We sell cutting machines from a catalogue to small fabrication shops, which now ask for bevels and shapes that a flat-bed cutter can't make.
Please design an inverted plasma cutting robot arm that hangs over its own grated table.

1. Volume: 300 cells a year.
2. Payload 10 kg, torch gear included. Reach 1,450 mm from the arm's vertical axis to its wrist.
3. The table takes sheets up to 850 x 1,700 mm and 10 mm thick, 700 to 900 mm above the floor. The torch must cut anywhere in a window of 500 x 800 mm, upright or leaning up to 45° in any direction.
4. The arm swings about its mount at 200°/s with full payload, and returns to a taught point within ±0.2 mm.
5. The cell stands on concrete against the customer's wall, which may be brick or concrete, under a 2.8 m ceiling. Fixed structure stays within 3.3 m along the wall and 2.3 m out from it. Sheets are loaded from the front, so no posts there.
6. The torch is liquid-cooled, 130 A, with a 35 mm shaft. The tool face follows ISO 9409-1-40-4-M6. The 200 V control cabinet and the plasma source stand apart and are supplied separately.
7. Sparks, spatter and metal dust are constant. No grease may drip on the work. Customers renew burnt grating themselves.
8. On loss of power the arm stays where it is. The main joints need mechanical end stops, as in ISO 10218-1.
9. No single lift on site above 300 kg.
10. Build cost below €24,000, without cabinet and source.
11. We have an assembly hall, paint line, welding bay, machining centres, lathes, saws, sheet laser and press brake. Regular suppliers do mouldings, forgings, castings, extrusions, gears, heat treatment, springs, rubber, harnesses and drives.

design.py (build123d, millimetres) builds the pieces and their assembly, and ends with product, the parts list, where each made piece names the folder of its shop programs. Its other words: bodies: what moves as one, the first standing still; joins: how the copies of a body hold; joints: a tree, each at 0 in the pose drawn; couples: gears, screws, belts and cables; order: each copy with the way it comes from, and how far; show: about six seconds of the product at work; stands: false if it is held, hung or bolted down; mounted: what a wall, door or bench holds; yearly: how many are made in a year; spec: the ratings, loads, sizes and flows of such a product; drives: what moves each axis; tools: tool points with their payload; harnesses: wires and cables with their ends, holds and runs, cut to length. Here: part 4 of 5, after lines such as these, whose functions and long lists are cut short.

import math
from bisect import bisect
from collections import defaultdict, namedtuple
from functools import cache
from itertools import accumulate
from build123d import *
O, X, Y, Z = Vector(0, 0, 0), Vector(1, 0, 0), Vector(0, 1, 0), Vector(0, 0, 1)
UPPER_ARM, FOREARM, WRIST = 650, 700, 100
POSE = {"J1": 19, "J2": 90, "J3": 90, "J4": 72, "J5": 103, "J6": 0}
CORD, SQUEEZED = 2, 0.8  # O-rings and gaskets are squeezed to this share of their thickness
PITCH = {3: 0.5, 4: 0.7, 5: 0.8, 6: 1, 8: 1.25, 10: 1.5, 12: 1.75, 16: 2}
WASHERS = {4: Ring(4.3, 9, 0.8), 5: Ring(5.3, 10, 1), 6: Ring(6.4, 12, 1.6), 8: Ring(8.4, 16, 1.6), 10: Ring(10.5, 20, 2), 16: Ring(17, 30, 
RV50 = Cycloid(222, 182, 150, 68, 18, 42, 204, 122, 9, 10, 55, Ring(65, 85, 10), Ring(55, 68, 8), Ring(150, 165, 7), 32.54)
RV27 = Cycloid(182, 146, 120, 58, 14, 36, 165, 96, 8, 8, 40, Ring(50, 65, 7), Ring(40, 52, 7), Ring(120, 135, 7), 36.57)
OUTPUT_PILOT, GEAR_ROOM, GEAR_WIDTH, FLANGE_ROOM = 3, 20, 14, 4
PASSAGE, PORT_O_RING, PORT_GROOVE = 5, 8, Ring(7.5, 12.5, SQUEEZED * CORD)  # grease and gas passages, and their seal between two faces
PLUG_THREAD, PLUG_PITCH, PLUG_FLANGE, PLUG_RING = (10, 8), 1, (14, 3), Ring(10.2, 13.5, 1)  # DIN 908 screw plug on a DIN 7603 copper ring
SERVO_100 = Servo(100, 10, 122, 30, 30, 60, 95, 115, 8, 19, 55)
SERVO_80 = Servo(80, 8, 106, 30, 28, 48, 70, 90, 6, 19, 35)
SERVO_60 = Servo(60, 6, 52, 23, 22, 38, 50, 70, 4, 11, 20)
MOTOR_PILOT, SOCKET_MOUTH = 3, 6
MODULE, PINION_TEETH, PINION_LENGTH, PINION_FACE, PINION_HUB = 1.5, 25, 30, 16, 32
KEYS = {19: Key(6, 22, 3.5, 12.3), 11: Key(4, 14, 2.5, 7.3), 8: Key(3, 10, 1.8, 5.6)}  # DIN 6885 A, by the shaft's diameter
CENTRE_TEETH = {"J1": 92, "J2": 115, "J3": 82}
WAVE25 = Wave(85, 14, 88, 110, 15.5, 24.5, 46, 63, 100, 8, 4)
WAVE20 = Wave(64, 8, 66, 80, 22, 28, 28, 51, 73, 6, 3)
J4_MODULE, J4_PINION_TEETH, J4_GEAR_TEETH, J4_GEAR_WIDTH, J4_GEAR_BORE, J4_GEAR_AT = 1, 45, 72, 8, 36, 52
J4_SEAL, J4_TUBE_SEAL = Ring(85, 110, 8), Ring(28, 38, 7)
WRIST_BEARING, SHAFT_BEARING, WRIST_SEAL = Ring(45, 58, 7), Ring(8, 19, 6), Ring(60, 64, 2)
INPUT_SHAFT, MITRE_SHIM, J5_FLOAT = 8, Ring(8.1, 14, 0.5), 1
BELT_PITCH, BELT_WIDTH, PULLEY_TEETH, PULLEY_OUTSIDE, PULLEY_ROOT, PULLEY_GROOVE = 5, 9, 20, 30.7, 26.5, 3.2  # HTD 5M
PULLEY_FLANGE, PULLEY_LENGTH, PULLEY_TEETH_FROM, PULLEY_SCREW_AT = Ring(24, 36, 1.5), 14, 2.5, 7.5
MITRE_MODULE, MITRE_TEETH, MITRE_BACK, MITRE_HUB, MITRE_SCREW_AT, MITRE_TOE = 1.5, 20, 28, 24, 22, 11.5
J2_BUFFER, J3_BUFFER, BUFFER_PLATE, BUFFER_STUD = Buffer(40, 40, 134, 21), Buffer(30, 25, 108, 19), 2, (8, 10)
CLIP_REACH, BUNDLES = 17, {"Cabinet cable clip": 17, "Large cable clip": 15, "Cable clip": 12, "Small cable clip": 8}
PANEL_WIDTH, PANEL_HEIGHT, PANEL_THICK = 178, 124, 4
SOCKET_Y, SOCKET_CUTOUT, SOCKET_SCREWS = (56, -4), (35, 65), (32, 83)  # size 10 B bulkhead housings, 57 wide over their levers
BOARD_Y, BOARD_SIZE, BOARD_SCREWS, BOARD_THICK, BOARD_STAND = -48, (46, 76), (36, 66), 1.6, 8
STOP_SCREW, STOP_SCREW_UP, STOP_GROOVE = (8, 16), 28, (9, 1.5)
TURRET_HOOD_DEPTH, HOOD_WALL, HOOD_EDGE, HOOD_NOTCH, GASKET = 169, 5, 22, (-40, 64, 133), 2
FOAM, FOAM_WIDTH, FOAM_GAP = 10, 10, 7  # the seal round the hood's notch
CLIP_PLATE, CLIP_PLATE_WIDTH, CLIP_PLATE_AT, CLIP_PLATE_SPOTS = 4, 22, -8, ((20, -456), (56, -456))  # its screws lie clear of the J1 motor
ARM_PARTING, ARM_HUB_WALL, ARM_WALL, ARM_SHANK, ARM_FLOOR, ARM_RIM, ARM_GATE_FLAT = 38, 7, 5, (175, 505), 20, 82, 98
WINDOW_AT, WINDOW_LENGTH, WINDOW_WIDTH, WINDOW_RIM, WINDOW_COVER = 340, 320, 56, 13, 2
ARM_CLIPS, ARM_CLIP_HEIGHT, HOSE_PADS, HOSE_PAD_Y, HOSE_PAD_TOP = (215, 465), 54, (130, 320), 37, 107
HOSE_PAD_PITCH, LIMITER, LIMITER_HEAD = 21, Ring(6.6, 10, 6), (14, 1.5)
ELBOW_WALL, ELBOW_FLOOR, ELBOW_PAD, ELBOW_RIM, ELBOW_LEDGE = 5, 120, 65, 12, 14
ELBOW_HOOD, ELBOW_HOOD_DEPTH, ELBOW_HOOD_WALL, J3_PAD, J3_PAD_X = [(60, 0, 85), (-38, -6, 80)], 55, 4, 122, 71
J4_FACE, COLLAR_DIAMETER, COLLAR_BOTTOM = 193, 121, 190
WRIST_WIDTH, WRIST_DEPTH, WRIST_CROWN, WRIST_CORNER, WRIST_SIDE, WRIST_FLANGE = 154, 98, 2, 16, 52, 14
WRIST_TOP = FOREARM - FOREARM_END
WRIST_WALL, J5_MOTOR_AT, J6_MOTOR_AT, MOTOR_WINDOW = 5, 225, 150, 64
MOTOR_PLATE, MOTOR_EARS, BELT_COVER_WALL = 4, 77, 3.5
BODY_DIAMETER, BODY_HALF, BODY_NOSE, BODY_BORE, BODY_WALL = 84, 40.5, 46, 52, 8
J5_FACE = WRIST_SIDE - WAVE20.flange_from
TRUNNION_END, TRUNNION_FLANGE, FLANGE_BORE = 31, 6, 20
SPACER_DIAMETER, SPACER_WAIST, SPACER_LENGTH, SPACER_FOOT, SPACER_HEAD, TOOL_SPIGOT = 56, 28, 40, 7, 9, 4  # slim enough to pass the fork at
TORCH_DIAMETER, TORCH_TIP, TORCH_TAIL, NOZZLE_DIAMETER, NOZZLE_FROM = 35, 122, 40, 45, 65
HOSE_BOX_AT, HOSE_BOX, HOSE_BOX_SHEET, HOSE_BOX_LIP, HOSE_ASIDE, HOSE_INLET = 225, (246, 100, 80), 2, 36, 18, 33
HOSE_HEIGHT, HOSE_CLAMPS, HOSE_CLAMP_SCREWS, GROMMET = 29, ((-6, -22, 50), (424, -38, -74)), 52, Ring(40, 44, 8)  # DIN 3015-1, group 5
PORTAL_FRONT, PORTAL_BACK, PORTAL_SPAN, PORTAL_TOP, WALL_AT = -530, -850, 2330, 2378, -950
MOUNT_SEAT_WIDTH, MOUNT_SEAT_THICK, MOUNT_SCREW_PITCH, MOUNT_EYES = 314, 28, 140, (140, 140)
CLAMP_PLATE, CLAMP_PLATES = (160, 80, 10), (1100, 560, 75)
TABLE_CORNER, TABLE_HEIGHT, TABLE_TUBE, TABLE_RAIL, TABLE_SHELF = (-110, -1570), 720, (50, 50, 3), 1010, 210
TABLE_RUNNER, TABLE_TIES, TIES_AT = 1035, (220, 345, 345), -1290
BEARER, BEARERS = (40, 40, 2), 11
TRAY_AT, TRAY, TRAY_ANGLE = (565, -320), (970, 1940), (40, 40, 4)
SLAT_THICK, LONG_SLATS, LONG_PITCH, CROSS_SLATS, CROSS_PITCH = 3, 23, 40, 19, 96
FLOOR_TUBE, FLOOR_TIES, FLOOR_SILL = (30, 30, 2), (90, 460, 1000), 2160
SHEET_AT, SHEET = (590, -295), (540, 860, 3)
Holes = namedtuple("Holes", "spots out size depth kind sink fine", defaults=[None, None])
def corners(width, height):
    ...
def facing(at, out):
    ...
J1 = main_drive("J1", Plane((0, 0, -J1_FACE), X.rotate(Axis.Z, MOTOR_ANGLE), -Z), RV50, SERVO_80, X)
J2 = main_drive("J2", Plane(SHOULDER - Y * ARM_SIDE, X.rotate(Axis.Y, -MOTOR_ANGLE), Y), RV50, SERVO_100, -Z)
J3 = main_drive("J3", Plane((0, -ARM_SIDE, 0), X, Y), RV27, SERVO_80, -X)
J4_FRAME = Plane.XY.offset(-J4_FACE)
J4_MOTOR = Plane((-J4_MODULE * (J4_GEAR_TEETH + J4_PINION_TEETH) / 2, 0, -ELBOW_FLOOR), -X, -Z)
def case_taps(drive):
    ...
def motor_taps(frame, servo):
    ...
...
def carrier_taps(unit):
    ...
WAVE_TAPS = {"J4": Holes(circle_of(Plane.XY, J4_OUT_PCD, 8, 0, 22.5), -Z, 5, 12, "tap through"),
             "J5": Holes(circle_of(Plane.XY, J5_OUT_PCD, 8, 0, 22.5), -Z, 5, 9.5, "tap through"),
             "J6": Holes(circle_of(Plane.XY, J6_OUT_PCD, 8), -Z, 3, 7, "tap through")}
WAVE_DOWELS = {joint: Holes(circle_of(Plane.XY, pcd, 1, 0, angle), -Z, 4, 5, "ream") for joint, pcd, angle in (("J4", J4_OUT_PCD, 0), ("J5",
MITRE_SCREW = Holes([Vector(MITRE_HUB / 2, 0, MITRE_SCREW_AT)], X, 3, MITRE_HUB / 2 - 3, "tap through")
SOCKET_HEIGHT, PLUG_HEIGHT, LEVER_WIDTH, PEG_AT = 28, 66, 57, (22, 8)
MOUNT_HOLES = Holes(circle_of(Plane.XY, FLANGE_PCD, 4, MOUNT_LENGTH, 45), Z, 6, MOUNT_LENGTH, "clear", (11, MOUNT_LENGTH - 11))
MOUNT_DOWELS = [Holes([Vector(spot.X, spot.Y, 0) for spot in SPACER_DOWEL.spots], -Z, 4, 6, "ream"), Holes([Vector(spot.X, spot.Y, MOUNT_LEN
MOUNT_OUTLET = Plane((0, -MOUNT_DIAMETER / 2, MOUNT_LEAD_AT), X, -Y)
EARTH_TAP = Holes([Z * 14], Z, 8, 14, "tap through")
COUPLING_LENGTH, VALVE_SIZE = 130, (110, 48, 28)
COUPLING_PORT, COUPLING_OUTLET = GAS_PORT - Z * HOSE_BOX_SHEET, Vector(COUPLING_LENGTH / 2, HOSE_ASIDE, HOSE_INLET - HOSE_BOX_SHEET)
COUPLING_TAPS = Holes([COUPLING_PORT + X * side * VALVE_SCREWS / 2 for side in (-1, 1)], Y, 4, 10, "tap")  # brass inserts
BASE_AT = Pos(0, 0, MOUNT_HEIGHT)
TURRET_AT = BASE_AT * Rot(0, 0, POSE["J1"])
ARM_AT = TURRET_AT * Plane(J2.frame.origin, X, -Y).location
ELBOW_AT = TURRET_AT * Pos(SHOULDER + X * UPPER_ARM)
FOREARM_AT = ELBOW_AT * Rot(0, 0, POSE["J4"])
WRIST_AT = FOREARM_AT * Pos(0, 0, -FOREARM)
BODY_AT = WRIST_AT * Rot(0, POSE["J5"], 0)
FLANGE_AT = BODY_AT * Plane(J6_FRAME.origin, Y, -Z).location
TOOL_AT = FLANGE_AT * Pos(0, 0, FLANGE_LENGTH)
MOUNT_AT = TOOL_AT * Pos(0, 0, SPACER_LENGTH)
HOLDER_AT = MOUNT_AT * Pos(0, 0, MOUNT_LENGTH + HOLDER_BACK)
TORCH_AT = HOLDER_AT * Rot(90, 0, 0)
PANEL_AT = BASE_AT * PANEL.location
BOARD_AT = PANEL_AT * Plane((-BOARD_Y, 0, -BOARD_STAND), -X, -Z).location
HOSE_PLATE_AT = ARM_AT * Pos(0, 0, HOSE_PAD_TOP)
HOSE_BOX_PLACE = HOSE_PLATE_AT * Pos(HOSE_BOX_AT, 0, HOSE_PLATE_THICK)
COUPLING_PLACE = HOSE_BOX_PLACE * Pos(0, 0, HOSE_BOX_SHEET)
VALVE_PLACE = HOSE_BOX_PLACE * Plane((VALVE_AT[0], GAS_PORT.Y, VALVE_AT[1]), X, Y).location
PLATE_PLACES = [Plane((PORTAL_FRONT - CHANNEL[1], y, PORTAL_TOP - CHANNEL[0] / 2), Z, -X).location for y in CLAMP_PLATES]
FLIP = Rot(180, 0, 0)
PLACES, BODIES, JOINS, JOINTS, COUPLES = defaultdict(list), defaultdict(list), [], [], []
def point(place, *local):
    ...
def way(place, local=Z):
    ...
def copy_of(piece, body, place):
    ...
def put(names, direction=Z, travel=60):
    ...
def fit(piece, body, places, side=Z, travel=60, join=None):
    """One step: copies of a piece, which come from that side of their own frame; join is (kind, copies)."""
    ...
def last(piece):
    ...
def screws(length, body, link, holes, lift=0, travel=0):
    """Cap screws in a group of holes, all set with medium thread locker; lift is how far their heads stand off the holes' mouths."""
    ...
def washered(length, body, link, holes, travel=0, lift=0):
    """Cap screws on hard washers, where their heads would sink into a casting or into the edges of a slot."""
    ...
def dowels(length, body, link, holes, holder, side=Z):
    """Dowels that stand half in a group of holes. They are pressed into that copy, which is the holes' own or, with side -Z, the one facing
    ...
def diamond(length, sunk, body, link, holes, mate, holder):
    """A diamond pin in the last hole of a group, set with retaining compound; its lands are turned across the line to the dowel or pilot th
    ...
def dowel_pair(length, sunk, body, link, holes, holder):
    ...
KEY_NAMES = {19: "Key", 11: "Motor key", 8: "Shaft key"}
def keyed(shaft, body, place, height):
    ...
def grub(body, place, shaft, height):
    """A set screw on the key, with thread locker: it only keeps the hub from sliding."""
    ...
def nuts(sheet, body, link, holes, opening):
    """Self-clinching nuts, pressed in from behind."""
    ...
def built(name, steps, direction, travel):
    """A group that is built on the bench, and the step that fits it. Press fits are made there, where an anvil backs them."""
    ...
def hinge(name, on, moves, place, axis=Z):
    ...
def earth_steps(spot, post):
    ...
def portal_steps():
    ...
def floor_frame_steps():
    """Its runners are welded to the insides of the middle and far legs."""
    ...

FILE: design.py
def table_steps():
    """The bare slats are tacked to the tray's ledges, so the cutting current goes through welds all the way to the leg; worn slats are ground off."""
    size, top = TABLE_TUBE[0], TABLE_HEIGHT - TABLE_TUBE[1] / 2
    xs, ys = ([corner + size / 2 + k * (length + size) for k in range(count)] for corner, length, count in zip(TABLE_CORNER, (TABLE_RAIL, TABLE_RUNNER), (2, 3)))
    lanes = list(accumulate((tie + size for tie in TABLE_TIES), initial=xs[0]))
    leg = lambda i, k: f"Table leg-{2 * k + i + 1}"
    across = lambda piece, x, y, z, side, *ends: fit(piece, "base", Plane((x + size / 2, y, z), Y, X).location, side, join=("weld", *ends))
    along = lambda x, y, z, side, *ends: fit("Table runner", "base", Plane((x, y + size / 2, z), X, Y).location, side, join=("weld", *ends))
    names = lambda steps: [step["put"][0] for step in steps]
    steps, runners = [fit("Table leg", "base", [Pos(x, y, 0) for y in ys for x in xs])], []
    for z in (TABLE_SHELF, top):
        rails = [across("Table rail", xs[0], y, z, X, leg(0, k), leg(1, k)) for k, y in enumerate(ys)]
        steps += rails
        for k, y in enumerate(ys[:2]):
            bay = [along(x, y, z, X * (2 * i - 1), leg(i, k), leg(i, k + 1)) for i, x in enumerate(xs)]
            if z == top:
                bay[1:1] = [along(x, y, z, -Y, *names(rails[k:k + 2])) for x in lanes[1:-1]]
                runners.append(names(bay))
            else:
                bay.append(across("Table rail", xs[0], (y + ys[k + 1]) / 2, z, Y, *names(bay)))
            steps += bay
    steps += [across("Long table tie" if k else "Short table tie", x, TIES_AT, top, Y, *runners[0][k:k + 2]) for k, x in enumerate(lanes[:-1])]
    stations = [TRAY_AT[1] + (k / (BEARERS - 1) - 0.5) * (TRAY[1] - BEARER[0]) for k in range(BEARERS)]
    bearers = [fit("Tray bearer", "base", Plane((TRAY_AT[0] - TRAY[0] / 2, y, TABLE_HEIGHT + BEARER[1] / 2), Y, X).location, Y,
                   join=("weld", *(names(rails[2:]) if y == stations[-1] else runners[y > ys[1]][1:]))) for y in stations]
    tray = Pos(*TRAY_AT, TRAY_HEIGHT)
    edge = lambda angle, reach: tray * Rot(0, 0, angle) * Plane(-X * reach / 2, X, -Y).location
    slats = lambda angle, count, pitch: [tray * Rot(0, 0, angle) * Plane((0, (k - (count - 1) / 2) * pitch + SLAT_THICK / 2, TRAY_ANGLE[2] + SLAT_HEIGHT / 2), X, -Y).location for k in range(count)]
    return steps + [*floor_frame_steps(), *bearers, fit("Tray side", "base", [edge(a, TRAY[0]) for a in (0, 180)], Y, join=("weld", *names(bearers))),
                    fit("Tray end", "base", [edge(a, TRAY[1]) for a in (90, 270)], Y, 100, ("weld", "Tray side-1", "Tray side-2")),
                    fit("Cross slat", "base", slats(0, CROSS_SLATS, CROSS_PITCH), Y, 100, ("weld", "Tray side-1", "Tray side-2")),
                    fit("Long slat", "base", slats(90, LONG_SLATS, LONG_PITCH), Y, 100, ("weld", "Tray end-1", "Tray end-2")),
                    *[step for k in (2, 1) for step in earth_steps((xs[0], ys[k] + size / 2), leg(0, k))],
                    fit("Work sheet", "base", Pos(*SHEET_AT, GRATE_HEIGHT), join=("rests", "Long slat-6", "Long slat-17"))]


def bearing(name, place, housing, shaft, side, travel=40):
    return put([copy_of(f"{name} outer ring", housing, place), copy_of(f"{name} inner ring", shaft, place)], way(place, side), travel)


def bush_steps(piece, body, place, tube):
    """A bush in each end of a cable tube."""
    return [fit(piece, body, mouth, travel=20, join=("press", tube)) for mouth in (place * Pos(0, 0, BUSHES[piece][0][-3][1]), place * FLIP)]


def reducer_steps(drive, size, link, casting, housing, output, output_place):
    """On the bench the tail bearing is pressed onto the centre gear, and the cable tube into the carrier. Both groups then slide into the housing from the output side."""
    unit, place, gear = drive.unit, link * drive.frame.location, f"{drive.name} centre gear"
    floor = unit.length + GEAR_ROOM
    tail, bush = ("Bearing 6813", "Harness bush") if unit is RV50 else ("Bearing 6810", "Elbow harness bush")
    hinge(gear, housing, gear, place)
    steps = [fit(f"{size} tube seal", housing, place * Pos(0, 0, floor + unit.bearing.width + 1 + unit.seal.width) * FLIP, Z, 90, ("press", casting)),
             *built(f"{drive.name} input", [fit(gear, gear, place), bearing(tail, place * Pos(0, 0, floor), housing, gear, Z)], way(place, -Z), 90),
             fit(f"{size} O-ring", housing, place * Pos(0, 0, unit.seat - SQUEEZED * CORD / 2), -Z),
             *built(f"{drive.name} reducer", [put([copy_of(f"{size} reducer case", housing, place), copy_of(f"{size} reducer carrier", output, output_place),
                                                   *[copy_of(f"{size} main bearing", housing, place * Pos(0, 0, z)) for z in main_bearing_heights(unit)]]),
                                              fit(f"{size} cable tube", output, place, -Z, 120, ("press", last(f"{size} reducer carrier"))),
                                              diamond(20, 10, output, output_place, output_dowel(Plane.XY, unit, 1), O, last(f"{size} reducer carrier"))], way(place, -Z), 120),
             fit(f"{size} output seal", housing, place * Pos(0, 0, OUTPUT_PILOT + 1), -Z, join=("press", last(f"{size} reducer case"))),
             screws(5 * unit.screw - 10 + 5 * (unit is RV27), housing, link, case_taps(drive), unit.seat - unit.flange_from),
             *bush_steps(bush, output, place, last(f"{size} cable tube"))]
    if unit is RV50:
        steps.append(fit("Port O-ring", output, output_place * Pos(vent_spot(Plane.XY, 1, PORT_GROOVE.width / 2)), -Z, 20))
    JOINS.append([last(f"{tail} inner ring"), last(gear), "press"])
    COUPLES.append({"follows": gear, "drive": drive.name, "ratio": unit.ratio, "between": [last(gear), last(f"{size} reducer carrier")], "unit": True})
    return steps


def motor(size, name, body, place):
    hinge(f"{name} rotor", body, f"{name} rotor", place)
    return put([*[copy_of(f"{size} {part}", body, place) for part in ("motor stator", "brake", "encoder")], copy_of(f"{size} motor rotor", f"{name} rotor", place)])


def main_motor_steps(drive, size, link, body, travel):
    place, servo, spinning = link * drive.motor.location, drive.servo, f"{drive.name} rotor"
    shaft = link * Plane(drive.motor.origin, drive.frame.x_dir, drive.motor.z_dir).location
    bench = [motor(size, drive.name, body, place)]
    PLACES[f"{size} motor rotor"][-1] = shaft
    bench += [keyed(servo.shaft, spinning, shaft, key_height(servo)),
              fit("Pinion", spinning, shaft * Pos(0, 0, servo.shaft_length + 1 - PINION_LENGTH)),
              fit("Pinion washer", spinning, shaft * Pos(0, 0, servo.shaft_length + 1)),
              screws(16, spinning, shaft, shaft_tap(servo), 4)]
    COUPLES.append({"follows": spinning, "drive": f"{drive.name} centre gear", "ratio": CENTRE_TEETH[drive.name] / PINION_TEETH, "between": [last("Pinion"), f"{drive.name} centre gear-1"]})
    return [fit(f"{size} motor O-ring", body, place * Pos(0, 0, MOTOR_PILOT + SQUEEZED * CORD / 2), -Z), *built(f"{drive.name} motor", bench, way(place, -Z), travel),
            screws(25 if servo is SERVO_100 else 16, body, link, motor_taps(drive.motor, servo), servo.flange)]


def buffer_steps(piece, buffer):
    """Each buffer is screwed home by its stud and is struck on its face."""
    places = [ARM_AT * facing(taps.spots[0], taps.out).location for taps in ARM_BUFFER_TAPS[buffer]]
    steps = [put([copy_of(piece, "upper arm", place), copy_of(f"{piece} stud", "upper arm", place)], way(place), 12) for place in places]
    JOINS.extend([*step["put"], "glue"] for step in steps)
    return steps


def plug_steps(body, link, ports):
    """Each is tightened on a copper ring, once the gear room is filled with grease."""
    seats = [link * facing(port.spots[0] - port.out * port.sink[1], port.out).location for port in ports]
    return [step for seat in seats for step in (fit("Sealing ring", body, seat, travel=24), fit("Grease plug", body, seat * Pos(0, 0, PLUG_RING.width), travel=24))]


def clip_steps(piece, body, link, frames):  # a clip's screw is only tightened once the harness lies in it
    return [step for frame in frames for step in (fit(piece, body, link * frame.location, travel=90), screws(12, body, link, Holes([frame.origin], frame.z_dir, 5, 0, "tap"), 2))]


def bracket_steps(name, clip, body, place):
    bench = [fit("Harness bracket", body, place), nuts(last("Harness bracket"), body, place, BRACKET_NUT, Z), *clip_steps(clip, body, place, [BRACKET_CLIP])]
    return [*built(name, bench, way(place), 60), screws(10, body, place, BRACKET_HOLES)]


def base_steps():
    """The stop pin slides into its socket, and a set screw in its groove keeps it there."""
    place, (size, length), out = BASE_AT * Pos(STOP_AT) * FLIP, STOP_SCREW, BASE_STOP_TAP.out
    return built("base", [fit("Base", "base", BASE_AT), fit("Stop pin", "base", place),
                          fit(f"Set screw M{size}x{length}", "base", BASE_AT * facing(STOP_AT + out * (GROOVE_RADIUS + length) + Z * STOP_SCREW_UP, out).location, travel=30),
                          fit("Stop sleeve", "base", place, join=("glue", "Stop pin-1"))], Z, 60)


def shoulder_steps():
    return [fit("Turret", "turret", TURRET_AT),
            *reducer_steps(J1, "Large", TURRET_AT, "Turret-1", "turret", "base", BASE_AT * Pos(J1.frame.origin) * FLIP),
            *reducer_steps(J2, "Large", TURRET_AT, "Turret-1", "turret", "upper arm", ARM_AT * J2_CARRIER.location * FLIP),
            *main_motor_steps(J1, "1 kW", TURRET_AT, "turret", 360), *main_motor_steps(J2, "1.5 kW", TURRET_AT, "turret", 260),
            *base_steps(), screws(30, "base", BASE_AT, BASE_OUTPUT),
            *plug_steps("turret", TURRET_AT, TURRET_PORTS), *plug_steps("base", BASE_AT, [BASE_VENT]),
            *clip_steps("Large cable clip", "base", BASE_AT, [BASE_CLIP]), screws(12, "base", BASE_AT, BASE_EARTH_TAP, 1, 80),
            fit("Battery pack", "base", BASE_AT * Plane(BATTERY_AT, X, Y).location, -X, 100), screws(20, "base", BASE_AT, BASE_BATTERY),
            dowels(24, "base", BASE_AT, BASE_DOWELS, "Base-1")]


def elbow_steps():
    """J4's gear is pressed on while a mandrel through the output's bore backs the hollow shaft; the cable tube is then set in that bore with retaining compound.
    The J4 motor is let down through the hatch; its flange goes on with anaerobic sealant."""
    place = ELBOW_AT * J4_FRAME.location
    j4_motor = ELBOW_AT * J4_MOTOR.location
    pinion = j4_motor * Pos(0, 0, SERVO_60.shaft_length - 2 * J4_GEAR_WIDTH)
    hinge("J4 wave generator", "elbow", "J4 wave generator", place)
    j4_drive = [
            fit("J4 tube seal", "elbow", ELBOW_AT * Pos(0, 0, -ELBOW_FLOOR - 2) * FLIP, Z, 80, ("press", "Elbow housing-1")),
            *built("J4 reducer", [put([copy_of("J4 circular spline", "elbow", place), copy_of("J4 flexspline", "forearm", FOREARM_AT * J4_FRAME.location), copy_of("J4 wave generator", "J4 wave generator", place)]),
                                  fit("J4 gear", "J4 wave generator", place * Pos(0, 0, J4_GEAR_AT), join=("press", "J4 wave generator-1")),
                                  fit("J4 cable tube", "forearm", place, -Z, 90, ("glue", "J4 flexspline-1"))], -Z, 90),
            screws(16, "elbow", ELBOW_AT, J4_UNIT_TAPS, WAVE25.flange_to - WAVE25.flange_from),
            *bush_steps("J4 harness bush", "forearm", place, "J4 cable tube-1"),
            fit("J4 output seal", "elbow", place * Pos(0, 0, J4_FACE - COLLAR_BOTTOM), -Z, join=("press", "Elbow housing-1")),
            *built("J4 motor", [motor("200 W", "J4", "elbow", j4_motor), keyed(SERVO_60.shaft, "J4 rotor", j4_motor, key_height(SERVO_60)),
                                fit("J4 pinion", "J4 rotor", pinion), grub("J4 rotor", pinion, SERVO_60.shaft, J4_GEAR_WIDTH / 2)], Z, 240),
            screws(14, "elbow", ELBOW_AT, J4_MOTOR_TAPS, SERVO_60.flange, 230), *plug_steps("elbow", ELBOW_AT, J4_PORTS)]
    COUPLES.extend([{"follows": "J4 wave generator", "drive": "J4", "ratio": -50, "between": ["J4 wave generator-1", "J4 flexspline-1"], "unit": True},
                    {"follows": "J4 rotor", "drive": "J4 wave generator", "ratio": J4_GEAR_TEETH / J4_PINION_TEETH, "between": ["J4 pinion-1", "J4 gear-1"]}])
    bench = [fit("Elbow housing", "elbow", ELBOW_AT), *j4_drive,
             *reducer_steps(J3, "Elbow", ELBOW_AT, "Elbow housing-1", "elbow", "upper arm", ARM_AT * Pos(UPPER_ARM, 0, 0) * FLIP),
             *clip_steps("Small cable clip", "elbow", ELBOW_AT, [ELBOW_CLIP]),
             *main_motor_steps(J3, "1 kW", ELBOW_AT, "elbow", 180), *plug_steps("elbow", ELBOW_AT, ELBOW_PORTS),
             *bracket_steps("elbow bracket", "Cable clip", "elbow", ELBOW_AT * ELBOW_BRACKET.location)]
    arm = [fit("Upper arm", "upper arm", ARM_AT), *dowel_pair(16, ARM_HOSE_DOWELS.depth, "upper arm", ARM_AT, ARM_HOSE_DOWELS, "Upper arm-1"),
           *clip_steps("Cable clip", "upper arm", ARM_AT, ARM_CLIP_FRAMES),
           screws(12, "upper arm", ARM_AT, ARM_CLIP_TAPS._replace(spots=[ARM_EARTH.origin]), 1, 80), *buffer_steps("Large buffer", J2_BUFFER), *buffer_steps("Buffer", J3_BUFFER)]
    return [*built("upper arm", arm, way(ARM_AT), 60), *washered(35, "upper arm", ARM_AT, ARM_OUTPUTS[0]), *plug_steps("upper arm", ARM_AT, [ARM_DRAIN]),
            *built("elbow", bench, way(ARM_AT, -Z), 60), *washered(30, "upper arm", ARM_AT, ARM_OUTPUTS[1]),
            *built("forearm", [fit("Forearm", "forearm", FOREARM_AT), dowels(10, "forearm", FOREARM_AT * J4_FRAME.location, WAVE_DOWELS["J4"], "Forearm-1", -Z)], -Z, 60),
            screws(20, "forearm", FOREARM_AT, FOREARM_OUTPUT, travel=250)]


def clip_plate_steps():
    plate = [fit("Clip plate", "turret", TURRET_AT),
             *clip_steps("Large cable clip", "turret", TURRET_AT, TURRET_CLIPS[:1]), *clip_steps("Cable clip", "turret", TURRET_AT, TURRET_CLIPS[1:])]
    return [{"group": "clip plate", "steps": plate}, {"put": ["@clip plate"], "path": [way(TURRET_AT, Y * 20), way(TURRET_AT, -X * 200)]},
            screws(12, "turret", TURRET_AT, TURRET_CLIP_TAPS, CLIP_PLATE)]


def belt_steps(name, side, height, driven):
    """A wrist motor on its plate, both pulleys and the belt."""
    spinning, place = f"{name} rotor", WRIST_AT * cheek(side, z=height).location
    wheels = [WRIST_AT * cheek(side, TRUNNION_FACE, z).location for z in (height, 0)]
    bench = [motor("200 W", name, "forearm", place * Rot(0, 0, 90 + 90 * side))]
    PLACES["200 W motor rotor"][-1] = place
    bench += [fit("Motor plate", "forearm", place), screws(10, "forearm", place, motor_taps(Plane.XY, SERVO_60), SERVO_60.flange),
              keyed(SERVO_60.shaft, spinning, place, key_height(SERVO_60)),
              *built(f"{name} pulley", [fit("Motor pulley", spinning, wheels[0]),
                                        fit("Pulley flange", spinning, wheels[0] * Pos(0, 0, PULLEY_STEP), travel=10, join=("press", last("Motor pulley")))], way(wheels[0]), 20),
              grub(spinning, wheels[0], SERVO_60.shaft, PULLEY_SCREW_AT)]
    steps = [*built(f"{name} motor", bench, way(place), 110), *washered(12, "forearm", WRIST_AT, PLATE_TAPS[side], lift=MOTOR_PLATE),
             keyed(INPUT_SHAFT, driven, wheels[1], PULLEY_SCREW_AT), fit("Driven pulley", driven, wheels[1], travel=20), grub(driven, wheels[1], INPUT_SHAFT, PULLEY_SCREW_AT),
             {"put": [copy_of(f"{name} belt", "forearm", wheels[1] * Pos(0, 0, PULLEY_TEETH_FROM + 0.5) * Rot(0, 0, -90 * side))],
              "in_place": "wound"}]  # the belt is endless: it is hooked over the motor's pulley and slid onto the open one, and the motor plate is then drawn tight
    COUPLES.append({"follows": spinning, "drive": driven, "between": [last("Motor pulley"), last("Driven pulley")], "belt": f"{name} belt-1"})
    return steps


def wave_unit(name, ratio, place, housing, output, output_place):
    shaft = f"{name} wave generator"
    hinge(shaft, housing, shaft, place)
    COUPLES.append({"follows": shaft, "drive": name, "ratio": ratio, "between": [f"{shaft}-1", f"{name} flexspline-1"], "unit": True})
    return [copy_of(f"{name} circular spline", housing, place * Rot(0, 0, 30 * (name == "J5"))), copy_of(f"{name} flexspline", output, output_place), copy_of(shaft, shaft, place),
            copy_of(f"{name} output seal", housing, place)]


def mitre_steps(body, place):
    return [fit("Mitre shim", body, place * Pos(0, 0, MITRE_BACK), -Z, 30), keyed(INPUT_SHAFT, body, place, MITRE_SCREW_AT),
            fit("Mitre gear", body, place, -Z), grub(body, place, INPUT_SHAFT, MITRE_SCREW_AT)]


def wrist_steps():
    j5, j6, trunnion = WRIST_AT * cheek(1, J5_FACE).location, BODY_AT * J6_FRAME.location, WRIST_AT * cheek(-1, 0).location
    in_mesh = Rot(0, 0, 180 / MITRE_TEETH + POSE["J5"] - 90)
    hinge("mitre shaft", "wrist", "mitre shaft", trunnion)
    cartridge = [fit("Trunnion", "forearm", trunnion),
                 bearing("Bearing 698", trunnion * Pos(0, 0, TRUNNION_END), "forearm", "mitre shaft", -Z), bearing("Bearing 698", trunnion * Pos(0, 0, WRIST_SIDE), "forearm", "mitre shaft", Z),
                 fit("Mitre shaft", "mitre shaft", trunnion, -Z), *mitre_steps("mitre shaft", trunnion)]
    nose = [put(wave_unit("J6", 50, j6, "wrist", "flange", j6))]
    PLACES["J6 wave generator"][-1] = j6 * in_mesh
    nose += mitre_steps("J6 wave generator", BODY_AT * in_mesh * FLIP)
    output = BODY_AT * cheek(1, J5_FACE).location
    COUPLES.append({"follows": "mitre shaft", "drive": "J6 wave generator", "ratio": 1, "between": ["Mitre gear-1", "Mitre gear-2"]})
    JOINS.extend([["Bearing 6809 outer ring-1", "Wrist body-1", "press"], *[[f"Bearing 698 outer ring-{k}", "Trunnion-1", "press"] for k in (1, 2)]])
    bench = [fit("Wrist housing", "forearm", WRIST_AT),
             fit("Wrist body", "wrist", BODY_AT, X, 110), dowels(10, "wrist", output, WAVE_DOWELS["J5"], "Wrist body-1", -Z),
             *built("J5 reducer", [put(wave_unit("J5", -80, j5, "forearm", "wrist", output))], way(j5), 60),
             screws(14, "forearm", WRIST_AT, CHEEK_TAPS[1], TRUNNION_FLANGE), *washered(16, "wrist", BODY_AT, BODY_OUTPUT, 100),
             bearing("Bearing 6809", trunnion * Pos(0, 0, BODY_HALF - WRIST_BEARING.width), "wrist", "forearm", Z),
             *built("trunnion", cartridge, way(trunnion), 60), screws(14, "forearm", WRIST_AT, CHEEK_TAPS[-1], TRUNNION_FLANGE),
             *built("J6 reducer", nose, way(j6, -Z), 60), screws(12, "wrist", BODY_AT, BODY_NOSE_TAPS, WAVE20.flange_to - WAVE20.flange_from),
             *plug_steps("wrist", BODY_AT, BODY_PORTS),
             *built("flange", [fit("Tool flange", "flange", FLANGE_AT), dowels(10, "flange", j6, WAVE_DOWELS["J6"], "Tool flange-1", -Z),
                               fit("Dowel 6x16", "flange", FLANGE_AT * Pos(FLANGE_PINS.spots[0] - Z * FLANGE_PINS.depth), join=("press", "Tool flange-1"))], way(FLANGE_AT), 60),
             screws(14, "flange", FLANGE_AT, FLANGE_BOLTS),
             *belt_steps("J5", 1, J5_MOTOR_AT, "J5 wave generator"), *belt_steps("J6", -1, J6_MOTOR_AT, "mitre shaft"),
             *bracket_steps("bracket", "Small cable clip", "forearm", WRIST_AT * Pos(0, 0, WRIST_TOP)),
             *dowel_pair(16, 8, "forearm", WRIST_AT, WRIST_DOWELS, "Wrist housing-1")]
    bolts = zip(screws(25, "forearm", FOREARM_AT, FOREARM_BOLTS)["put"], JOINT_SPOTS)
    return [*built("wrist", bench, -Z, 80), *[{"put": [bolt], "path": [[0, 0, 27], way(FOREARM_AT, Y * 15 * y)]} for bolt, (x, y) in bolts]]


SOCKET_PLACES = [PANEL_AT * Pos(-y, 0, PANEL_THICK) for y in SOCKET_Y]


def closing_steps():
    """Covers that close on a milled face go on with liquid gasket."""
    spacers = Holes([Vector(x, y, 0) for x, y in corners(*BOARD_SCREWS)], Z, 3, 0, "tap")
    panel = [fit("Connector panel", "base", PANEL_AT), fit("Panel socket", "base", SOCKET_PLACES), screws(8, "base", PANEL_AT, PANEL_SOCKET_TAPS, 4),
             fit("Board spacer", "base", [BOARD_AT * Pos(spot - Z * BOARD_STAND) for spot in spacers.spots]),
             fit("Battery board", "base", BOARD_AT), screws(6, "base", BOARD_AT, spacers, BOARD_THICK)]
    hood, window = TURRET_AT * Pos(0, SQUEEZED * GASKET, 0), ARM_AT * Pos(WINDOW_AT, 0, -OUTPUT_PILOT) * FLIP
    steps = [*built("panel", panel, -X, 60), screws(12, "base", PANEL_AT, PANEL_HOLES),
             fit("Hood gasket", "turret", TURRET_AT * side_plane(GASKET).location, -Z, 200),
             fit("Hood seal", "turret", TURRET_AT * STEP_UNDERSIDE.offset(-FOAM).location, Y, 160, ("glue", "Turret-1")),
             fit("Turret hood", "turret", hood, Y, 200), screws(20, "turret", hood, TURRET_HOOD_HOLES),
             fit("Arm cover", "upper arm", window, travel=15), screws(10, "upper arm", window, ARM_COVER_HOLES),
             fit("Elbow hood", "elbow", ELBOW_AT * Pos(0, ELBOW_PAD, 0), Y), screws(16, "elbow", ELBOW_AT * Pos(0, ELBOW_PAD, 0), ELBOW_HOOD_HOLES),
             fit("Hatch cover", "elbow", ELBOW_AT * HATCH_FRAME.location), screws(10, "elbow", ELBOW_AT * HATCH_FRAME.location, HATCH_COVER_HOLES)]
    for piece, (hub, _, cap) in zip(("Shoulder cap", "Elbow cap"), ARM_HUBS):
        place = ARM_AT * hub.offset(ARM_RIM).location
        steps += [fit(piece, "upper arm", place), screws(12, "upper arm", place, cap_holes(cap))]
    for side in (1, -1):
        place = WRIST_AT * Plane(Y * side * WRIST_SIDE, -X * side, Y * side).location
        steps += [fit("Belt cover", "forearm", place), screws(25, "forearm", place, COVER_HOLES)]
    return steps

def from_beside(steps, holes):
    """What goes up under the mounting plate is brought in from the side, above the turret."""
    return [{"put": [name], "path": [[0, 0, -120], [0, 12 * spot.Y, 0]]} for step in steps for name, spot in zip(step["put"], holes.spots)]


def robot_steps():
    """The arm is built, wired and closed on the bench. The mounting plate shuts the base's mouth, on liquid gasket, and the arm is hoisted by it."""
    bench = shoulder_steps() + elbow_steps() + clip_plate_steps() + wrist_steps() + closing_steps()
    above = [BASE_AT * Pos(x, y, MOUNT_SEAT_THICK) for x, y in FOOT_SPOTS]
    bench += [fit("Mounting plate", "base", BASE_AT), *from_beside(washered(80, "base", BASE_AT, BASE_BOLTS), BASE_BOLTS),
              fit("Washer M16", "base", above, travel=32), fit("Lock nut M16", "base", [place * Pos(0, 0, WASHERS[16].width) for place in above], travel=27),
              fit("Eyebolt", "base", [BASE_AT * Plane(spot, (spot.X, spot.Y, 0), Z).location for spot in MOUNT_PLATE_EYES.spots], travel=25)]
    return [*built("robot", bench, -Z, 120), *from_beside([screws(40, "base", BASE_AT, MOUNT_PLATE_SCREWS)], MOUNT_PLATE_SCREWS),
            *[fit("Cable plug", "base", place * Pos(0, 0, SOCKET_HEIGHT), travel=20) for place in SOCKET_PLACES]]


ARM_CLAMPS = [HOSE_PLATE_AT * frame.location for frame in HOSE_CLAMP_FRAMES]
PORTAL_CLAMPS = [place * frame.location for place, frame in zip(PLATE_PLACES, (HANGING_CLAMP, LEVEL_CLAMP, HANGING_CLAMP))]


def hose_clamp_steps(piece, body, place):  # the upper half is only tightened once the hose lies in it
    bolts = Holes([Y * side * HOSE_CLAMP_SCREWS / 2 for side in (-1, 1)], Z, 6, 0, "tap")
    return [fit(piece, body, place), fit(piece, body, place * Pos(0, 0, 2 * HOSE_HEIGHT) * FLIP, -Z), screws(65, body, place, bolts, 2 * HOSE_HEIGHT)]


def torch_steps():
    box = HOSE_BOX_PLACE
    sheet = lambda piece, place, opening, *groups: built(piece.lower(), [fit(piece, "upper arm", place), *[nuts(last(piece), "upper arm", place, holes, opening) for holes in groups]], way(place), 100)
    return [*sheet("Hose plate", HOSE_PLATE_AT, -Z, HOSE_PLATE_NUTS), *sheet("Hose box", box, Z, *BOX_NUTS, BOX_EARTH),
            *washered(20, "upper arm", box, BOX_HOLES), screws(10, "upper arm", box, BOX_EARTH, 2),
            *[fit("Grommet", "upper arm", box * facing((side * (HOSE_BOX[0] - HOSE_BOX_SHEET) / 2, HOSE_ASIDE, HOSE_INLET), X * side).location, travel=20, join=("snap", "Hose box-1")) for side in (-1, 1)],
            fit("Torch coupling", "upper arm", COUPLING_PLACE, travel=100), fit("Compression limiter", "upper arm", [box * Pos(spot) for spot in BOX_COUPLING_HOLES.spots], travel=100),
            screws(25, "upper arm", box, BOX_COUPLING_HOLES, LIMITER.width + LIMITER_HEAD[1]),
            fit("Port O-ring", "upper arm", COUPLING_PLACE * facing(COUPLING_PORT - Y * PORT_GROOVE.width / 2, Y).location, travel=20),
            fit("Gas valve", "upper arm", VALVE_PLACE), screws(16, "upper arm", COUPLING_PLACE, COUPLING_TAPS, 8),
            *hose_clamp_steps("Small hose clamp", "upper arm", ARM_CLAMPS[0]), *hose_clamp_steps("Hose clamp", "upper arm", ARM_CLAMPS[1]),
            *[step for place in PORTAL_CLAMPS for step in hose_clamp_steps("Large hose clamp", "base", place)],
            *built("spacer", [fit("Torch spacer", "flange", TOOL_AT), diamond(10, 5, "flange", TOOL_AT, SPACER_DOWEL, Z * SPACER_LENGTH, "Torch spacer-1")], way(TOOL_AT), 60),
            *[{"put": [bolt], "path": [way(TOOL_AT, Z * 17), way(TOOL_AT, Vector(spot.X, spot.Y) * 2)]} for bolt, spot in zip(screws(16, "flange", TOOL_AT, SPACER_BOLTS)["put"], SPACER_BOLTS.spots)],
            *built("mount", [fit("Collision mount", "flange", MOUNT_AT), *dowel_pair(10, 5, "flange", MOUNT_AT, MOUNT_DOWELS[1], "Collision mount-1")], way(MOUNT_AT), 60),
            screws(20, "flange", MOUNT_AT, MOUNT_HOLES),
            fit("Torch holder", "flange", HOLDER_AT), screws(20, "flange", HOLDER_AT, HOLDER_BOLTS),
            put([copy_of(piece, "flange", TORCH_AT) for piece in ("Torch", "Torch nozzle")], way(TORCH_AT, Y)),
            fit("Torch holder cap", "flange", HOLDER_AT, join=("clamp", "Torch-1")), screws(20, "flange", HOLDER_AT, HOLDER_CAP_HOLES),
            fit("Hose box lid", "upper arm", box, travel=100), *[screws(8, "upper arm", box, holes) for holes in LID_HOLES]]


ORDER = portal_steps() + table_steps() + robot_steps() + torch_steps()


# ================================================================ wiring
# The cabinet is left out. It holds the six servo amplifiers, the brake relays, the encoder inputs and the two-channel stop circuit,
# whose contactors cut the 200 V and the 24 V, so that the springs close all six brakes.
#   rail                      source               load                                       way
#   200 V, 3 phases, 6 x      one amplifier each   J1, J3 5.7 A; J2 8.2 A; J4 to J6 1.4 A     motor cable, socket 1, arm and wrist harness; peaks of 3 x for seconds
#   24 V, 2.3 A in all        one relay each       six brakes, 0.3 to 0.5 A                   the same
#   5 V, 0.6 A in all         encoder inputs       six encoders, each with a screened quad    signal cable, socket 2, arm and wrist harness
#   3.6 V, 0.5 mA             battery pack         the encoders' turn counters                battery lead, fuse and diodes on the battery board, arm and wrist harness
#   130 A DC, pilot 25 A      plasma source        torch                                      supply bundle, torch coupling, torch lead; back by sheet, bare slats, the table's welds and work return
#   24 V, 0.35 A              plasma source        gas valve; collision switch to the stop    supply bundle, torch lead and switch lead
#   protective earth          cabinet              base, upper arm, six motor frames          motor cable, socket 1, arm and wrist harness; the base on the socket's earth contact
#                             cabinet              portal, table                              portal earth, table earth
#                             plasma source        hose box                                   supply bundle
# Each encoder's supply and data lie in one screen, which has a pin in every plug up to the cabinet. Through the hollow joints the wires lie loose side by side,
# and their clips are closed with the joint in the middle of its range. The encoder cables bear 627 degrees of twist a metre;
# over the straight runs alone they get 620 in J1 (160 in 257 mm), 570 in J2 (122.5 in 215), 580 in J3 (137.5 in 237) and 610 in J4 (270 in 442).
PHASES = {"J1": ("0.75 mm2", 5.7), "J2": ("AWG16", 8.2), "J3": ("0.75 mm2", 5.7), "J4": ("AWG24", 1.4), "J5": ("AWG24", 1.4), "J6": ("AWG24", 1.4)}
BRAKE_PAIR = [("BRAKE+", "yellow", 0.5), ("BRAKE-", "brown", 0.5)]
ENCODER_QUAD = [("+5V", "orange", 0.1), ("0V", "grey", 0.1), ("DATA+", "white", 0.02), ("DATA-", "green", 0.02), ("SCREEN", "screen", 0)]
MOTORS = {"J1": ("1 kW", 1, SERVO_80), "J2": ("1.5 kW", 1, SERVO_100), "J3": ("1 kW", 2, SERVO_80), "J4": ("200 W", 1, SERVO_60), "J5": ("200 W", 2, SERVO_60), "J6": ("200 W", 3, SERVO_60)}


def end(on, by, place, at=O, out=Z, row=X, **more):
    return {"on": on, "by": by, "at": point(place, at), "out": way(place, out), "row": way(place, row), **more}


def hold(place, at, along, **by):
    return {**by, "at": point(place, at), "along": way(place, Vector(along).normalized())}


def clipped(piece, number):
    return hold(PLACES[piece][number - 1], (CLIP_REACH, 0, BUNDLES[piece] / 2 + 2), Y, by=f"{piece}-{number}")


def led(place, *spots):
    return [point(place, spot) for spot in spots]


def motor_ends(*joints):
    ends = {}
    for joint in joints:
        size, number, servo = MOTORS[joint]
        for use, (kind, mouth) in zip(("power", "signal"), motor_sockets(servo)):
            ends[f"{joint} {use}"] = end(f"{size} encoder-{number}", kind, PLACES[f"{size} encoder"][number - 1] * mouth.location)
    return ends


def axis_leads(joint, sources, targets):
    """The thirteen leads of an axis; the large motors' windings have single wires. Sources and targets: (end, pins before) for power, encoder and battery."""
    size, amps = PHASES[joint]
    power, signal, battery = zip(sources, targets)
    windings = [*[(phase, colour, amps) for phase, colour in zip("UVW", ("red", "white", "black"))], ("PE", "green-yellow", 0)]

    def cable(kind, d, ends, first, group):
        (a, i), (b, j) = ends
        return {"kind": f"{kind} torsion cable", "d": d, "from": a, "to": b,
                "cores": [[net if net[:3] in ("PE", "BAT", "GND") else f"{joint} {net}", str(i + k), str(j + k), colour, load] for k, (net, colour, load) in enumerate(group, first)]}

    encoder = [cable("4xAWG26 PTFE screened twisted quad", 3.2, signal, 1, ENCODER_QUAD),
               cable("2xAWG28 PTFE twisted pair", 1.6, battery, 1, [(f"BAT{joint[1]}", "violet", 0.001), ("GND", "blue", 0.001)])]
    whole = cable("6xAWG24 PTFE", 3.2, power, 1, windings + BRAKE_PAIR)
    if size == "AWG24":
        return [], [whole, *encoder]
    return ([[net, f"{whole['from']}.{i}", f"{whole['to']}.{j}", f"{size} PTFE flex {colour}", load] for net, i, j, colour, load in whole["cores"][:4]],
            [cable("2xAWG24 PTFE twisted pair", 2, power, 5, BRAKE_PAIR), *encoder])


def at_motor(joint):
    return (f"{joint} power", 0), (f"{joint} signal", 0), (f"{joint} signal", 5)


def at_inline(joint):
    return [(f"{name} inline", before) for name, before in at_motor(joint)]


def leads(axes, *more):
    return {"wires": [*[wire for wires, _ in axes for wire in wires], *more], "cables": [cable for _, cables in axes for cable in cables]}


# Four sizes, so that they can't be swapped. The largest is 13 mm over its corners: they pass J4's bushes one behind the other.
INLINE = {"J5 power inline": "Nano-Fit 2x3", "J6 power inline": "Nano-Fit 2x4", "J5 signal inline": "DF11 2x4", "J6 signal inline": "DF11 2x5"}
INLINE_FROM, INLINE_STEP = 145, 14


def inline_ends(out, mates=None):
    """They lie side by side inside the rim of the elbow's hood."""
    rear = ELBOW_HOOD[1]
    return {name: end("Elbow housing-1", kind, ELBOW_AT, on_side(rear, rear[2] - ELBOW_RIM - 4.5, angle, ELBOW_PAD), out, on_side((0, 0), 1, angle + 90, 0),
                      **({"mates": f"{mates}.{name}", "after": "@wrist"} if mates else {}))
            for (name, kind), angle in zip(INLINE.items(), range(INLINE_FROM, 360, INLINE_STEP))}


ARM_HARNESS = {
    "name": "Arm", "after": "@clip plate",
    "ends": {**{use: end("Connector panel-1", "heavy-duty 42", place, -Z * 6, -Z, Y, drawn=f"Panel socket-{k}", amps=10, keyed="by coding pins") for k, (use, place) in enumerate(zip(("power", "signal"), SOCKET_PLACES), 1)},
             "battery": {"board": "Battery board-1", "ref": "J2"}, "earth": end("Base-1", "ring M5", BASE_AT * BASE_EARTH.location, O, X, Z),
             "arm earth": end("Upper arm-1", "ring M5", ARM_AT * ARM_EARTH.location, O, X, Z), **motor_ends("J1", "J2", "J3", "J4"), **inline_ends(Y)},
    "holds": {"base": clipped("Large cable clip", 1), "turret in": clipped("Large cable clip", 2), "turret out": clipped("Cable clip", 4),
              "turret": hold(TURRET_AT, (9, 19, -431), (3, 10, -4)), "J2": hold(TURRET_AT, (118, 143, -400), Z),
              "arm in": clipped("Cable clip", 2), "arm": hold(ARM_AT, (WINDOW_AT - 15, 0, ARM_CLIP_HEIGHT - 7), X), "arm out": clipped("Cable clip", 3),
              "elbow in": clipped("Cable clip", 1), "elbow": hold(ELBOW_AT, (-24, 110, 2), X), "J4": hold(ELBOW_AT, (-58, 62, -30), Y)},
    "runs": [["power", 158, "base"], ["signal", 143, "base"], ["battery", 143, "base"], ["power", 112, "earth"],
             ["base", 403, *led(BASE_AT, (-20, 0, -80), (0, 0, -135), (0, 0, -260)), "turret in", 42, "turret",
              170, *led(TURRET_AT, (28, 60, -448), (58, 96, -448), (88, 100, -440)), "turret out",
              465, *led(TURRET_AT, (100, -36, -430), (100, -100, -430)), *led(ARM_AT, (0, 0, 5), (45, 0, 52), (120, 0, 48)), "arm in"],
             {"via": ["arm in", 111, "arm", 141, "arm out"], "cover": "ties"}, ["arm", 56, "arm earth"],
             ["arm out", 455, *led(ARM_AT, (540, 0, 48), (610, 0, 50), (650, 0, 8)), *led(ELBOW_AT, (0, -58, 0)), "elbow in", 45, "elbow"],
             ["turret", 104, *led(TURRET_AT, (35, 36, -428), (56, 46, -412)), "J1 power"], ["turret", 148, *led(TURRET_AT, (35, 62, -432), (58, 100, -414)), "J1 signal"],
             {"via": ["turret", 228, *led(TURRET_AT, (22, 65, -460), (55, 122, -460), (105, 141, -435)), "J2"], "cover": "braid"}, ["J2", 75, "J2 power"], ["J2", 75, "J2 signal"],
             ["elbow in", 80, "J3 power"], ["elbow in", 85, "J3 signal"],
             ["elbow", 75, "J4", 58, "J4 power"], ["J4", 62, "J4 signal"], *[["elbow", 102, name] for name in INLINE]],
    **leads([axis_leads(joint, (("power", 6 * k), ("signal", 5 * k), ("battery", 2 * k)), (at_motor if k < 4 else at_inline)(joint)) for k, joint in enumerate(MOTORS)],
            ["PE", "power.PE", "earth.1", "2.5 mm2 flex green-yellow", 0], ["PE", "power.37", "arm earth.1", "0.75 mm2 PTFE flex green-yellow", 0])}
WRIST_HARNESS = {
    "name": "Wrist", "after": "@bracket",
    "ends": {**inline_ends(-Y, "Arm"), **motor_ends("J5", "J6")},
    "holds": {"elbow out": {**clipped("Small cable clip", 1), "after": "@wrist"}, "tails": hold(ELBOW_AT, (-78, -2, 56), (-3, 1, -5)), "forearm": clipped("Small cable clip", 2)},
    "runs": [*[[name, length, "tails"] for name, length in zip(INLINE, (82, 92, 102, 114))], ["tails", 82, *led(ELBOW_AT, (-60, -2, 73), (-40, -1, 74)), "elbow out"],
             ["elbow out", 468, *led(ELBOW_AT, (0, 0, -120), (0, 0, -200)), "forearm"], ["forearm", 76, "J5 power"], ["forearm", 80, "J5 signal"],
             *[["forearm", 165, *led(WRIST_AT, (side * 36.5, 5, 255), (side * 36.5, 28, 198)), name] for side, name in ((1, "J6 power"), (-1, "J6 signal"))]],
    **leads([axis_leads(joint, at_inline(joint), at_motor(joint)) for joint in ("J5", "J6")])}
BATTERY_LEAD = {
    "name": "Battery lead", "after": "@clip plate",
    "ends": {"pack": end("Battery pack-1", "lead", PLACES["Battery pack"][0], (2, 22, 12)), "board": {"board": "Battery board-1", "ref": "J1"}},
    "runs": [{"via": ["pack", 90, "board"], "cover": "twisted"}],
    "wires": [["CELL", "pack.1", "board.1", "AWG24 red", 0.01], ["GND", "pack.2", "board.2", "AWG24 black", 0.01]]}
WORLD = Location()


def cabinet_cable(name, number, kind, amps):
    """It rises between the cantilevers and is clipped to the rear crossbeam."""
    clip = clipped("Cabinet cable clip", number)
    _, y, top = clip["at"]
    return {"name": name,
            "ends": {"plug": end(f"Panel socket-{number}", "heavy-duty 42", SOCKET_PLACES[number - 1], Z * (SOCKET_HEIGHT + PLUG_HEIGHT), row=Y, drawn=f"Cable plug-{number}", amps=10, keyed="by coding pins"),
                     "cabinet": {"by": "open", "at": [WALL_AT, y, top], "out": [1, 0, 0]}},
            "holds": {"beam": clip},
            "runs": [["plug", 658, [-375, y, 2295], [-420, y, 2400], [-520, y, 2440], "beam", 132, "cabinet"]],
            "cables": [{"kind": kind, "d": 17, "from": "plug", "to": "cabinet", "amps": amps}]}


def lines(a, b, *kinds):
    return [{"kind": kind, "d": d, "from": a, "to": b, **({"amps": amps} if amps else {})} for kind, d, amps in kinds]


def clamped(place, by):
    return hold(place, Z * HOSE_HEIGHT, X, by=by)


def coupling_end(side):
    return end("Torch coupling-1", "fitting", HOSE_BOX_PLACE, (side * COUPLING_LENGTH / 2, HOSE_ASIDE, HOSE_INLET), X * side, Y, pitch=11)


SUPPLY_BUNDLE = {
    "name": "Supply bundle", "after": "Torch coupling-1",
    "ends": {"source": {"by": "open", "at": [WALL_AT, CLAMP_PLATES[0], PORTAL_TOP + 70], "out": [1, 0, 0]}, "coupling": coupling_end(-1),
             "earth": end("Hose box-1", "ring M5", HOSE_BOX_PLACE, BOX_EARTH.spots[0], -Y, BOX_EARTH.out),
             "valve": end("Gas valve-1", "fitting", VALVE_PLACE, (-VALVE_SIZE[0] / 2, 0, 12), -X, Y, pitch=14, after="Gas valve-1")},
    "holds": {**{f"portal {k}": clamped(place, f"Large hose clamp-{2 * k - 1}") for k, place in enumerate(PORTAL_CLAMPS, 1)}, "arm": clamped(ARM_CLAMPS[0], "Small hose clamp-1"),
              "gas": hold(WORLD, (138, -261, 1772), (0.35, 0.1, 1))},
    "runs": [{"via": ["source", 460, [-720, CLAMP_PLATES[0], 2440], "portal 1", 1710, [-637, 1069, 1750], [-637, 920, 1600], [-637, 754, 1733], [-637, 716, 2150], "portal 2", 545, [-637, 180, 2352], "portal 3",
                      2140, [-560, 110, 1795], [-430, 60, 1357], [-290, 0, 1170], [-150, -60, 1135], [0, -130, 1233], [90, -200, 1449], [125, -245, 1650], "gas"], "cover": "ties"},
             ["gas", 92, "arm", 180, "coupling"], ["arm", 155, "earth"], ["gas", 432, [170, -250, 1900], [245, -235, 1952], "valve"]],
    "wires": [["PE", "source.PE", "earth.1", "16 mm2 flex green-yellow", 0]],
    "cables": [*lines("source", "coupling", ("black 70 mm2 torsion robot cable, cutting current", 15, 130), ("black 6 mm2 torsion robot cable, pilot arc", 7, 25),
                      ("black coolant hose, flow", 12, 0), ("black coolant hose, return", 12, 0), ("black torsion robot cable, collision switch", 7, 0.1)),
               *lines("source", "valve", ("blue gas hose", 20, 0), ("black torsion robot cable, valve coil", 4.5, 0.35))]}
TORCH_LEAD = {
    "name": "Torch lead", "after": "Torch holder cap-1",
    "ends": {"coupling": coupling_end(1), "torch": end("Torch-1", "mould", TORCH_AT, Z * TORCH_TAIL)},
    "holds": {"arm": clamped(ARM_CLAMPS[1], "Hose clamp-1")},
    "runs": [{"via": ["coupling", 161, "arm", 1520, [625, -70, 1760], [605, 100, 1665], [490, 310, 1575], [360, 380, 1490],
                      [350, 220, 1445], [480, 80, 1435], [610, 50, 1435], [685, 55, 1365], "torch"], "cover": "sleeve"}],
    "cables": lines("coupling", "torch", ("black coolant hose with the cathode's braid inside", 14, 0), ("black coolant hose with the pilot arc's braid inside", 14, 0),
                    ("black gas hose", 14, 0), ("black torsion robot cable, collision switch", 7, 0.1))}
SWITCH_LEAD = {  # it joins the torch lead's cable in the torch's tail
    "name": "Switch lead", "after": "Torch holder cap-1",
    "ends": {"switch": end("Collision mount-1", "lead", MOUNT_AT * MOUNT_OUTLET.location), "torch": end("Torch-1", "spring", TORCH_AT, (0, -TORCH_DIAMETER / 2 - 3, TORCH_TAIL - 4), -Y)},
    "runs": [["switch", 61, "torch"]],
    "cables": lines("switch", "torch", ("black 2x0.25 sensor cable", 3, 0.1))}
WORK_RETURN = {
    "name": "Work return",
    "ends": {"table": end("Earth boss-2", "ring M8", PLACES["Earth boss"][1], EARTH_TAP.spots[0], X, Z), "source": {"by": "open", "at": [WALL_AT, 760, FLOOR_TUBE[1] + 8], "out": [1, 0, 0]}},
    "runs": [["table", 870, [-350, 690, 50], [-650, 735, 30], "source"]],
    "wires": [["WORK", "table.1", "source.1", "70 mm2 flex black", 130]]}
PORTAL_EARTH = {
    "name": "Portal earth",
    "ends": {"portal": end("Earth boss-1", "ring M8", PLACES["Earth boss"][0], EARTH_TAP.spots[0], X, Z), "cabinet": {"by": "open", "at": [WALL_AT, 1240, FLOOR_TUBE[1] + 8], "out": [1, 0, 0]}},
    "runs": [["portal", 168, "cabinet"]],
    "wires": [["PE", "portal.1", "cabinet.1", "16 mm2 flex green-yellow", 0]]}
TABLE_EARTH = {
    "name": "Table earth",
    "ends": {"table": end("Earth boss-3", "ring M8", PLACES["Earth boss"][2], EARTH_TAP.spots[0], X, Z), "cabinet": {"by": "open", "at": [WALL_AT, -380, FLOOR_TUBE[1] + 8], "out": [1, 0, 0]}},
    "runs": [["table", 866, [-350, -415, 50], [-650, -392, 30], "cabinet"]],
    "wires": [["PE", "table.1", "cabinet.1", "16 mm2 flex green-yellow", 0]]}
HARNESSES = [ARM_HARNESS, WRIST_HARNESS, BATTERY_LEAD, cabinet_cable("Motor cable", 1, "black screened motor and brake cable, 37 cores and a 2.5 mm2 earth core", 8.2),
             cabinet_cable("Signal cable", 2, "black 12-pair encoder cable, each data pair screened", 0.1), SUPPLY_BUNDLE, TORCH_LEAD, SWITCH_LEAD, WORK_RETURN, PORTAL_EARTH, TABLE_EARTH]

# ================================================================ pieces
WHITE, GREY, TABLE_GREY, DARK = "#e6e6d8 paint", "#808088 paint", "#9494a6 paint", "#33373f paint"
IRON, STEEL, ALLOY_STEEL = "cast iron", "mild steel S235", "alloy steel 42CrMo4"
ALUMINIUM, SHEET_ALLOY = "aluminium 6061-T6", "aluminium 5052-H32"
CAST_ALLOY = "aluminium A356"
MADE = [("ductile iron", WHITE, "Base"),
        (IRON, WHITE, "Turret"),
        (CAST_ALLOY, WHITE, "Turret hood", "Upper arm", "Shoulder cap", "Elbow cap", "Elbow housing", "Elbow hood", "Forearm", "Wrist housing", "Belt cover", "Wrist body"),
        (SHEET_ALLOY, WHITE, "Arm cover", "Hatch cover"),
        (STEEL, WHITE, "Connector panel"),
        ("structural steel S355", "zinc steel", "Stop pin"),
        (STEEL, "zinc steel", "Motor plate", "Harness bracket", "Clip plate"),
        (SHEET_ALLOY, "aluminium", "Hose plate"),
        (SHEET_ALLOY, DARK, "Hose box", "Hose box lid"),
        ("rubber NBR", "black rubber", "Hood gasket"),
        ("foam", "black rubber", "Hood seal"),  # self-adhesive closed-cell EPDM
        ("FR4", "green plastic", "Battery board"),
        ("case-hardening steel 16MnCr5", "steel", "Pinion"),
        (ALLOY_STEEL, "steel", "J4 gear", "J4 pinion", "Mitre shaft", "Tool flange"),
        ("aluminium 7075-T6", "aluminium", "Trunnion"),
        ("steel C45", "steel", "Large cable tube", "Elbow cable tube", "J4 cable tube"),
        (ALUMINIUM, "aluminium", "Motor pulley", "Driven pulley", "Pulley flange", "Torch spacer", "Torch holder", "Torch holder cap"),
        (STEEL, GREY, "Foot plate", "Upright", "Batten", "Crossbeam", "Near cantilever", "Far cantilever", "Gusset", "Packer", "Mounting plate", "Clamp plate", "Wall strut", "Brace", "Stay",
         "Wall plate", "Stay plate"),
        (STEEL, TABLE_GREY, "Table leg", "Table rail", "Table runner", "Short table tie", "Long table tie", "Tray bearer", "Tray side", "Tray end"),
        (STEEL, DARK, "Floor runner", "Floor rail", "Wall tie", "Wall sill"),
        (STEEL, "steel", "Long slat", "Cross slat")]  # pickled and bare
PIECES = {name: {"folder": name.lower().replace(" ", "_"), "material": material, "finish": finish} for material, finish, *names in MADE for name in names}


def bought(piece, name, material=None, finish=None, grams=None, taps=None):
    PIECES[piece] = {key: value for key, value in (("bought", name), ("material", material), ("finish", finish), ("grams", grams)) if value}
    if taps:
        PIECES[piece]["threads"] = [{"male": False, "d": taps.size, "pitch": PITCH[taps.size], "from": list(spot), "to": list(spot - taps.out * taps.depth)} for spot in taps.spots]


for size, servo, rating, masses in (("1.5 kW", SERVO_100, "4.77 N m 8.2 A", (3400, 1200, 800, 200)), ("1 kW", SERVO_80, "3.18 N m 5.7 A", (2000, 800, 650, 150)), ("200 W", SERVO_60, "0.64 N m 1.4 A", (560, 200, 280, 60))):
    name = f"AC servo motor {size} 200 V {rating}, {servo.square} mm flange, with shaft seal, 24 V brake and absolute encoder"
    bought(f"{size} motor stator", name, "steel", "black paint", masses[0])
    bought(f"{size} motor rotor", name, "steel", "steel", masses[1], servo is not SERVO_60 and shaft_tap(servo))
    bought(f"{size} brake", name, "steel", "dark grey paint", masses[2])
    bought(f"{size} encoder", name, "PBT-GF30", "#8c1c18 plastic", masses[3])
    if servo is not SERVO_60:
        bought(f"{size} motor O-ring", f"ORING {servo.pilot - 2 * CORD}x{CORD}")
bought("Port O-ring", f"ORING {PORT_O_RING}x{CORD}")
for size, unit, name, gears, masses in (("Large", RV50, "hollow two-stage cycloidal reducer of the RV-50C class, 32.54:1, 490 N m", {"J1": 1700, "J2": 2600}, (6700, 6700, 600)),
                                        ("Elbow", RV27, "hollow two-stage cycloidal reducer of the RV-27C class, 36.57:1, 265 N m", {"J3": 1300}, (3900, 3700, 450))):
    bought(f"{size} reducer case", name, "steel", WHITE, masses[0])
    bought(f"{size} reducer carrier", name, "steel", "steel", masses[1], carrier_taps(unit))
    bought(f"{size} main bearing", name, "steel", "chrome", masses[2])
    for joint, grams in gears.items():
        bought(f"{joint} centre gear", name, "steel", "blackened steel", grams)
    bought(f"{size} O-ring", f"ORING {unit.body + 2}x{CORD}")
for joint, name, masses in (("J4", "size 25 hollow strain wave reducer 50:1 with crossed roller bearing, 39 N m", (950, 750, 400)),
                            ("J5", "size 20 flat strain wave reducer 80:1 with crossed roller bearing and input shaft, 24 N m", (320, 250, 110)),
                            ("J6", "size 20 flat strain wave reducer 50:1 with crossed roller bearing and input shaft, 17 N m", (380, 250, 130))):
    bought(f"{joint} circular spline", name, "steel", "blackened steel", masses[0])
    bought(f"{joint} flexspline", name, "steel", "steel", masses[1], WAVE_TAPS[joint])
    bought(f"{joint} wave generator", name, "steel", "steel", masses[2])
    if joint != "J4":
        bought(f"{joint} output seal", name, "rubber NBR", "black rubber")
for piece, size in (("Large tube seal", RV50.seal), ("Elbow tube seal", RV27.seal), ("J4 tube seal", J4_TUBE_SEAL), ("J4 output seal", J4_SEAL),
                    ("Large output seal", RV50.output_seal), ("Elbow output seal", RV27.output_seal)):
    bought(piece, "radial shaft seal {}x{}x{} NBR".format(*size), "rubber NBR", "black rubber")
for number, name, grams in (("6813", "ball bearing 6813 65x85x10", 130), ("6810", "ball bearing 6810 50x65x7", 52), ("6809", "sealed ball bearing 6809-2RS 45x58x7", 40), ("698", "sealed ball bearing 698-2RS 8x19x6", 7)):
    bought(f"Bearing {number} outer ring", name, "steel", "steel", round(0.65 * grams))
    bought(f"Bearing {number} inner ring", name, "steel", "steel", round(0.35 * grams))
for piece, bundle in BUNDLES.items():
    bought(piece, f"rubber-lined P-clip DIN 3016 {bundle} mm", "steel", "zinc steel", 9)
for piece in PLACES:
    kind, _, size = piece.rpartition(" ")
    if standard := {"Screw": "ISO4762", "Set screw": "ISO4026", "Dowel": "ISO2338", "Washer": "ISO7089", "Lock nut": "ISO7040", "Clinch nut": "CLINCH"}.get(kind):
        bought(piece, f"{standard} {size}", finish="blackened steel" if kind == "Screw" and size != "M16x80" else None)
    if kind == "Diamond pin":
        bought(piece, f"hardened straight diamond locating pin {size}, shank h6", "steel", "steel")
for joint, centres in (("J5", J5_MOTOR_AT), ("J6", J6_MOTOR_AT)):
    bought(f"{joint} belt", f"toothed belt HTD {2 * centres + BELT_PITCH * PULLEY_TEETH}-5M-{BELT_WIDTH}", "rubber CR", "black rubber")
bought("Grease plug", "flanged screw plug DIN 908 M10x1", "steel", "blackened steel")
bought("Sealing ring", "copper sealing ring DIN 7603 A 10x13.5x1", "copper", "copper")
bought("Eyebolt", "lifting eyebolt DIN 580 M10, 230 kg", "steel", "zinc steel")
bought("Compression limiter", "headed steel compression limiter 6.6x10x6 for M6", "steel", "zinc steel")
for shaft, key in KEYS.items():
    bought(KEY_NAMES[shaft], f"parallel key DIN 6885 A {key.width}x{key.width}x{key.length}", "steel", "steel")
bought("Mitre shim", "shim ring DIN 988 8x14, 0.3 to 0.8 thick", "steel", "steel")
bought("Pinion washer", "shaft end washer 6.6x22x3", "steel", "zinc steel", 8)
bought("Mitre gear", "hardened mitre gear, module 1.5, 20 teeth, bore 8 with keyway", "steel", "blackened steel", 50, MITRE_SCREW)
for piece, (profile, opening) in BUSHES.items():
    bought(piece, f"ribbed rubber cable bush, {opening} mm opening, for a {2 * profile[-1][0]:g} mm bore", "rubber NBR", "black rubber")
bought("Earth boss", "weld-on earthing boss M8", STEEL, "zinc steel", 48, EARTH_TAP)
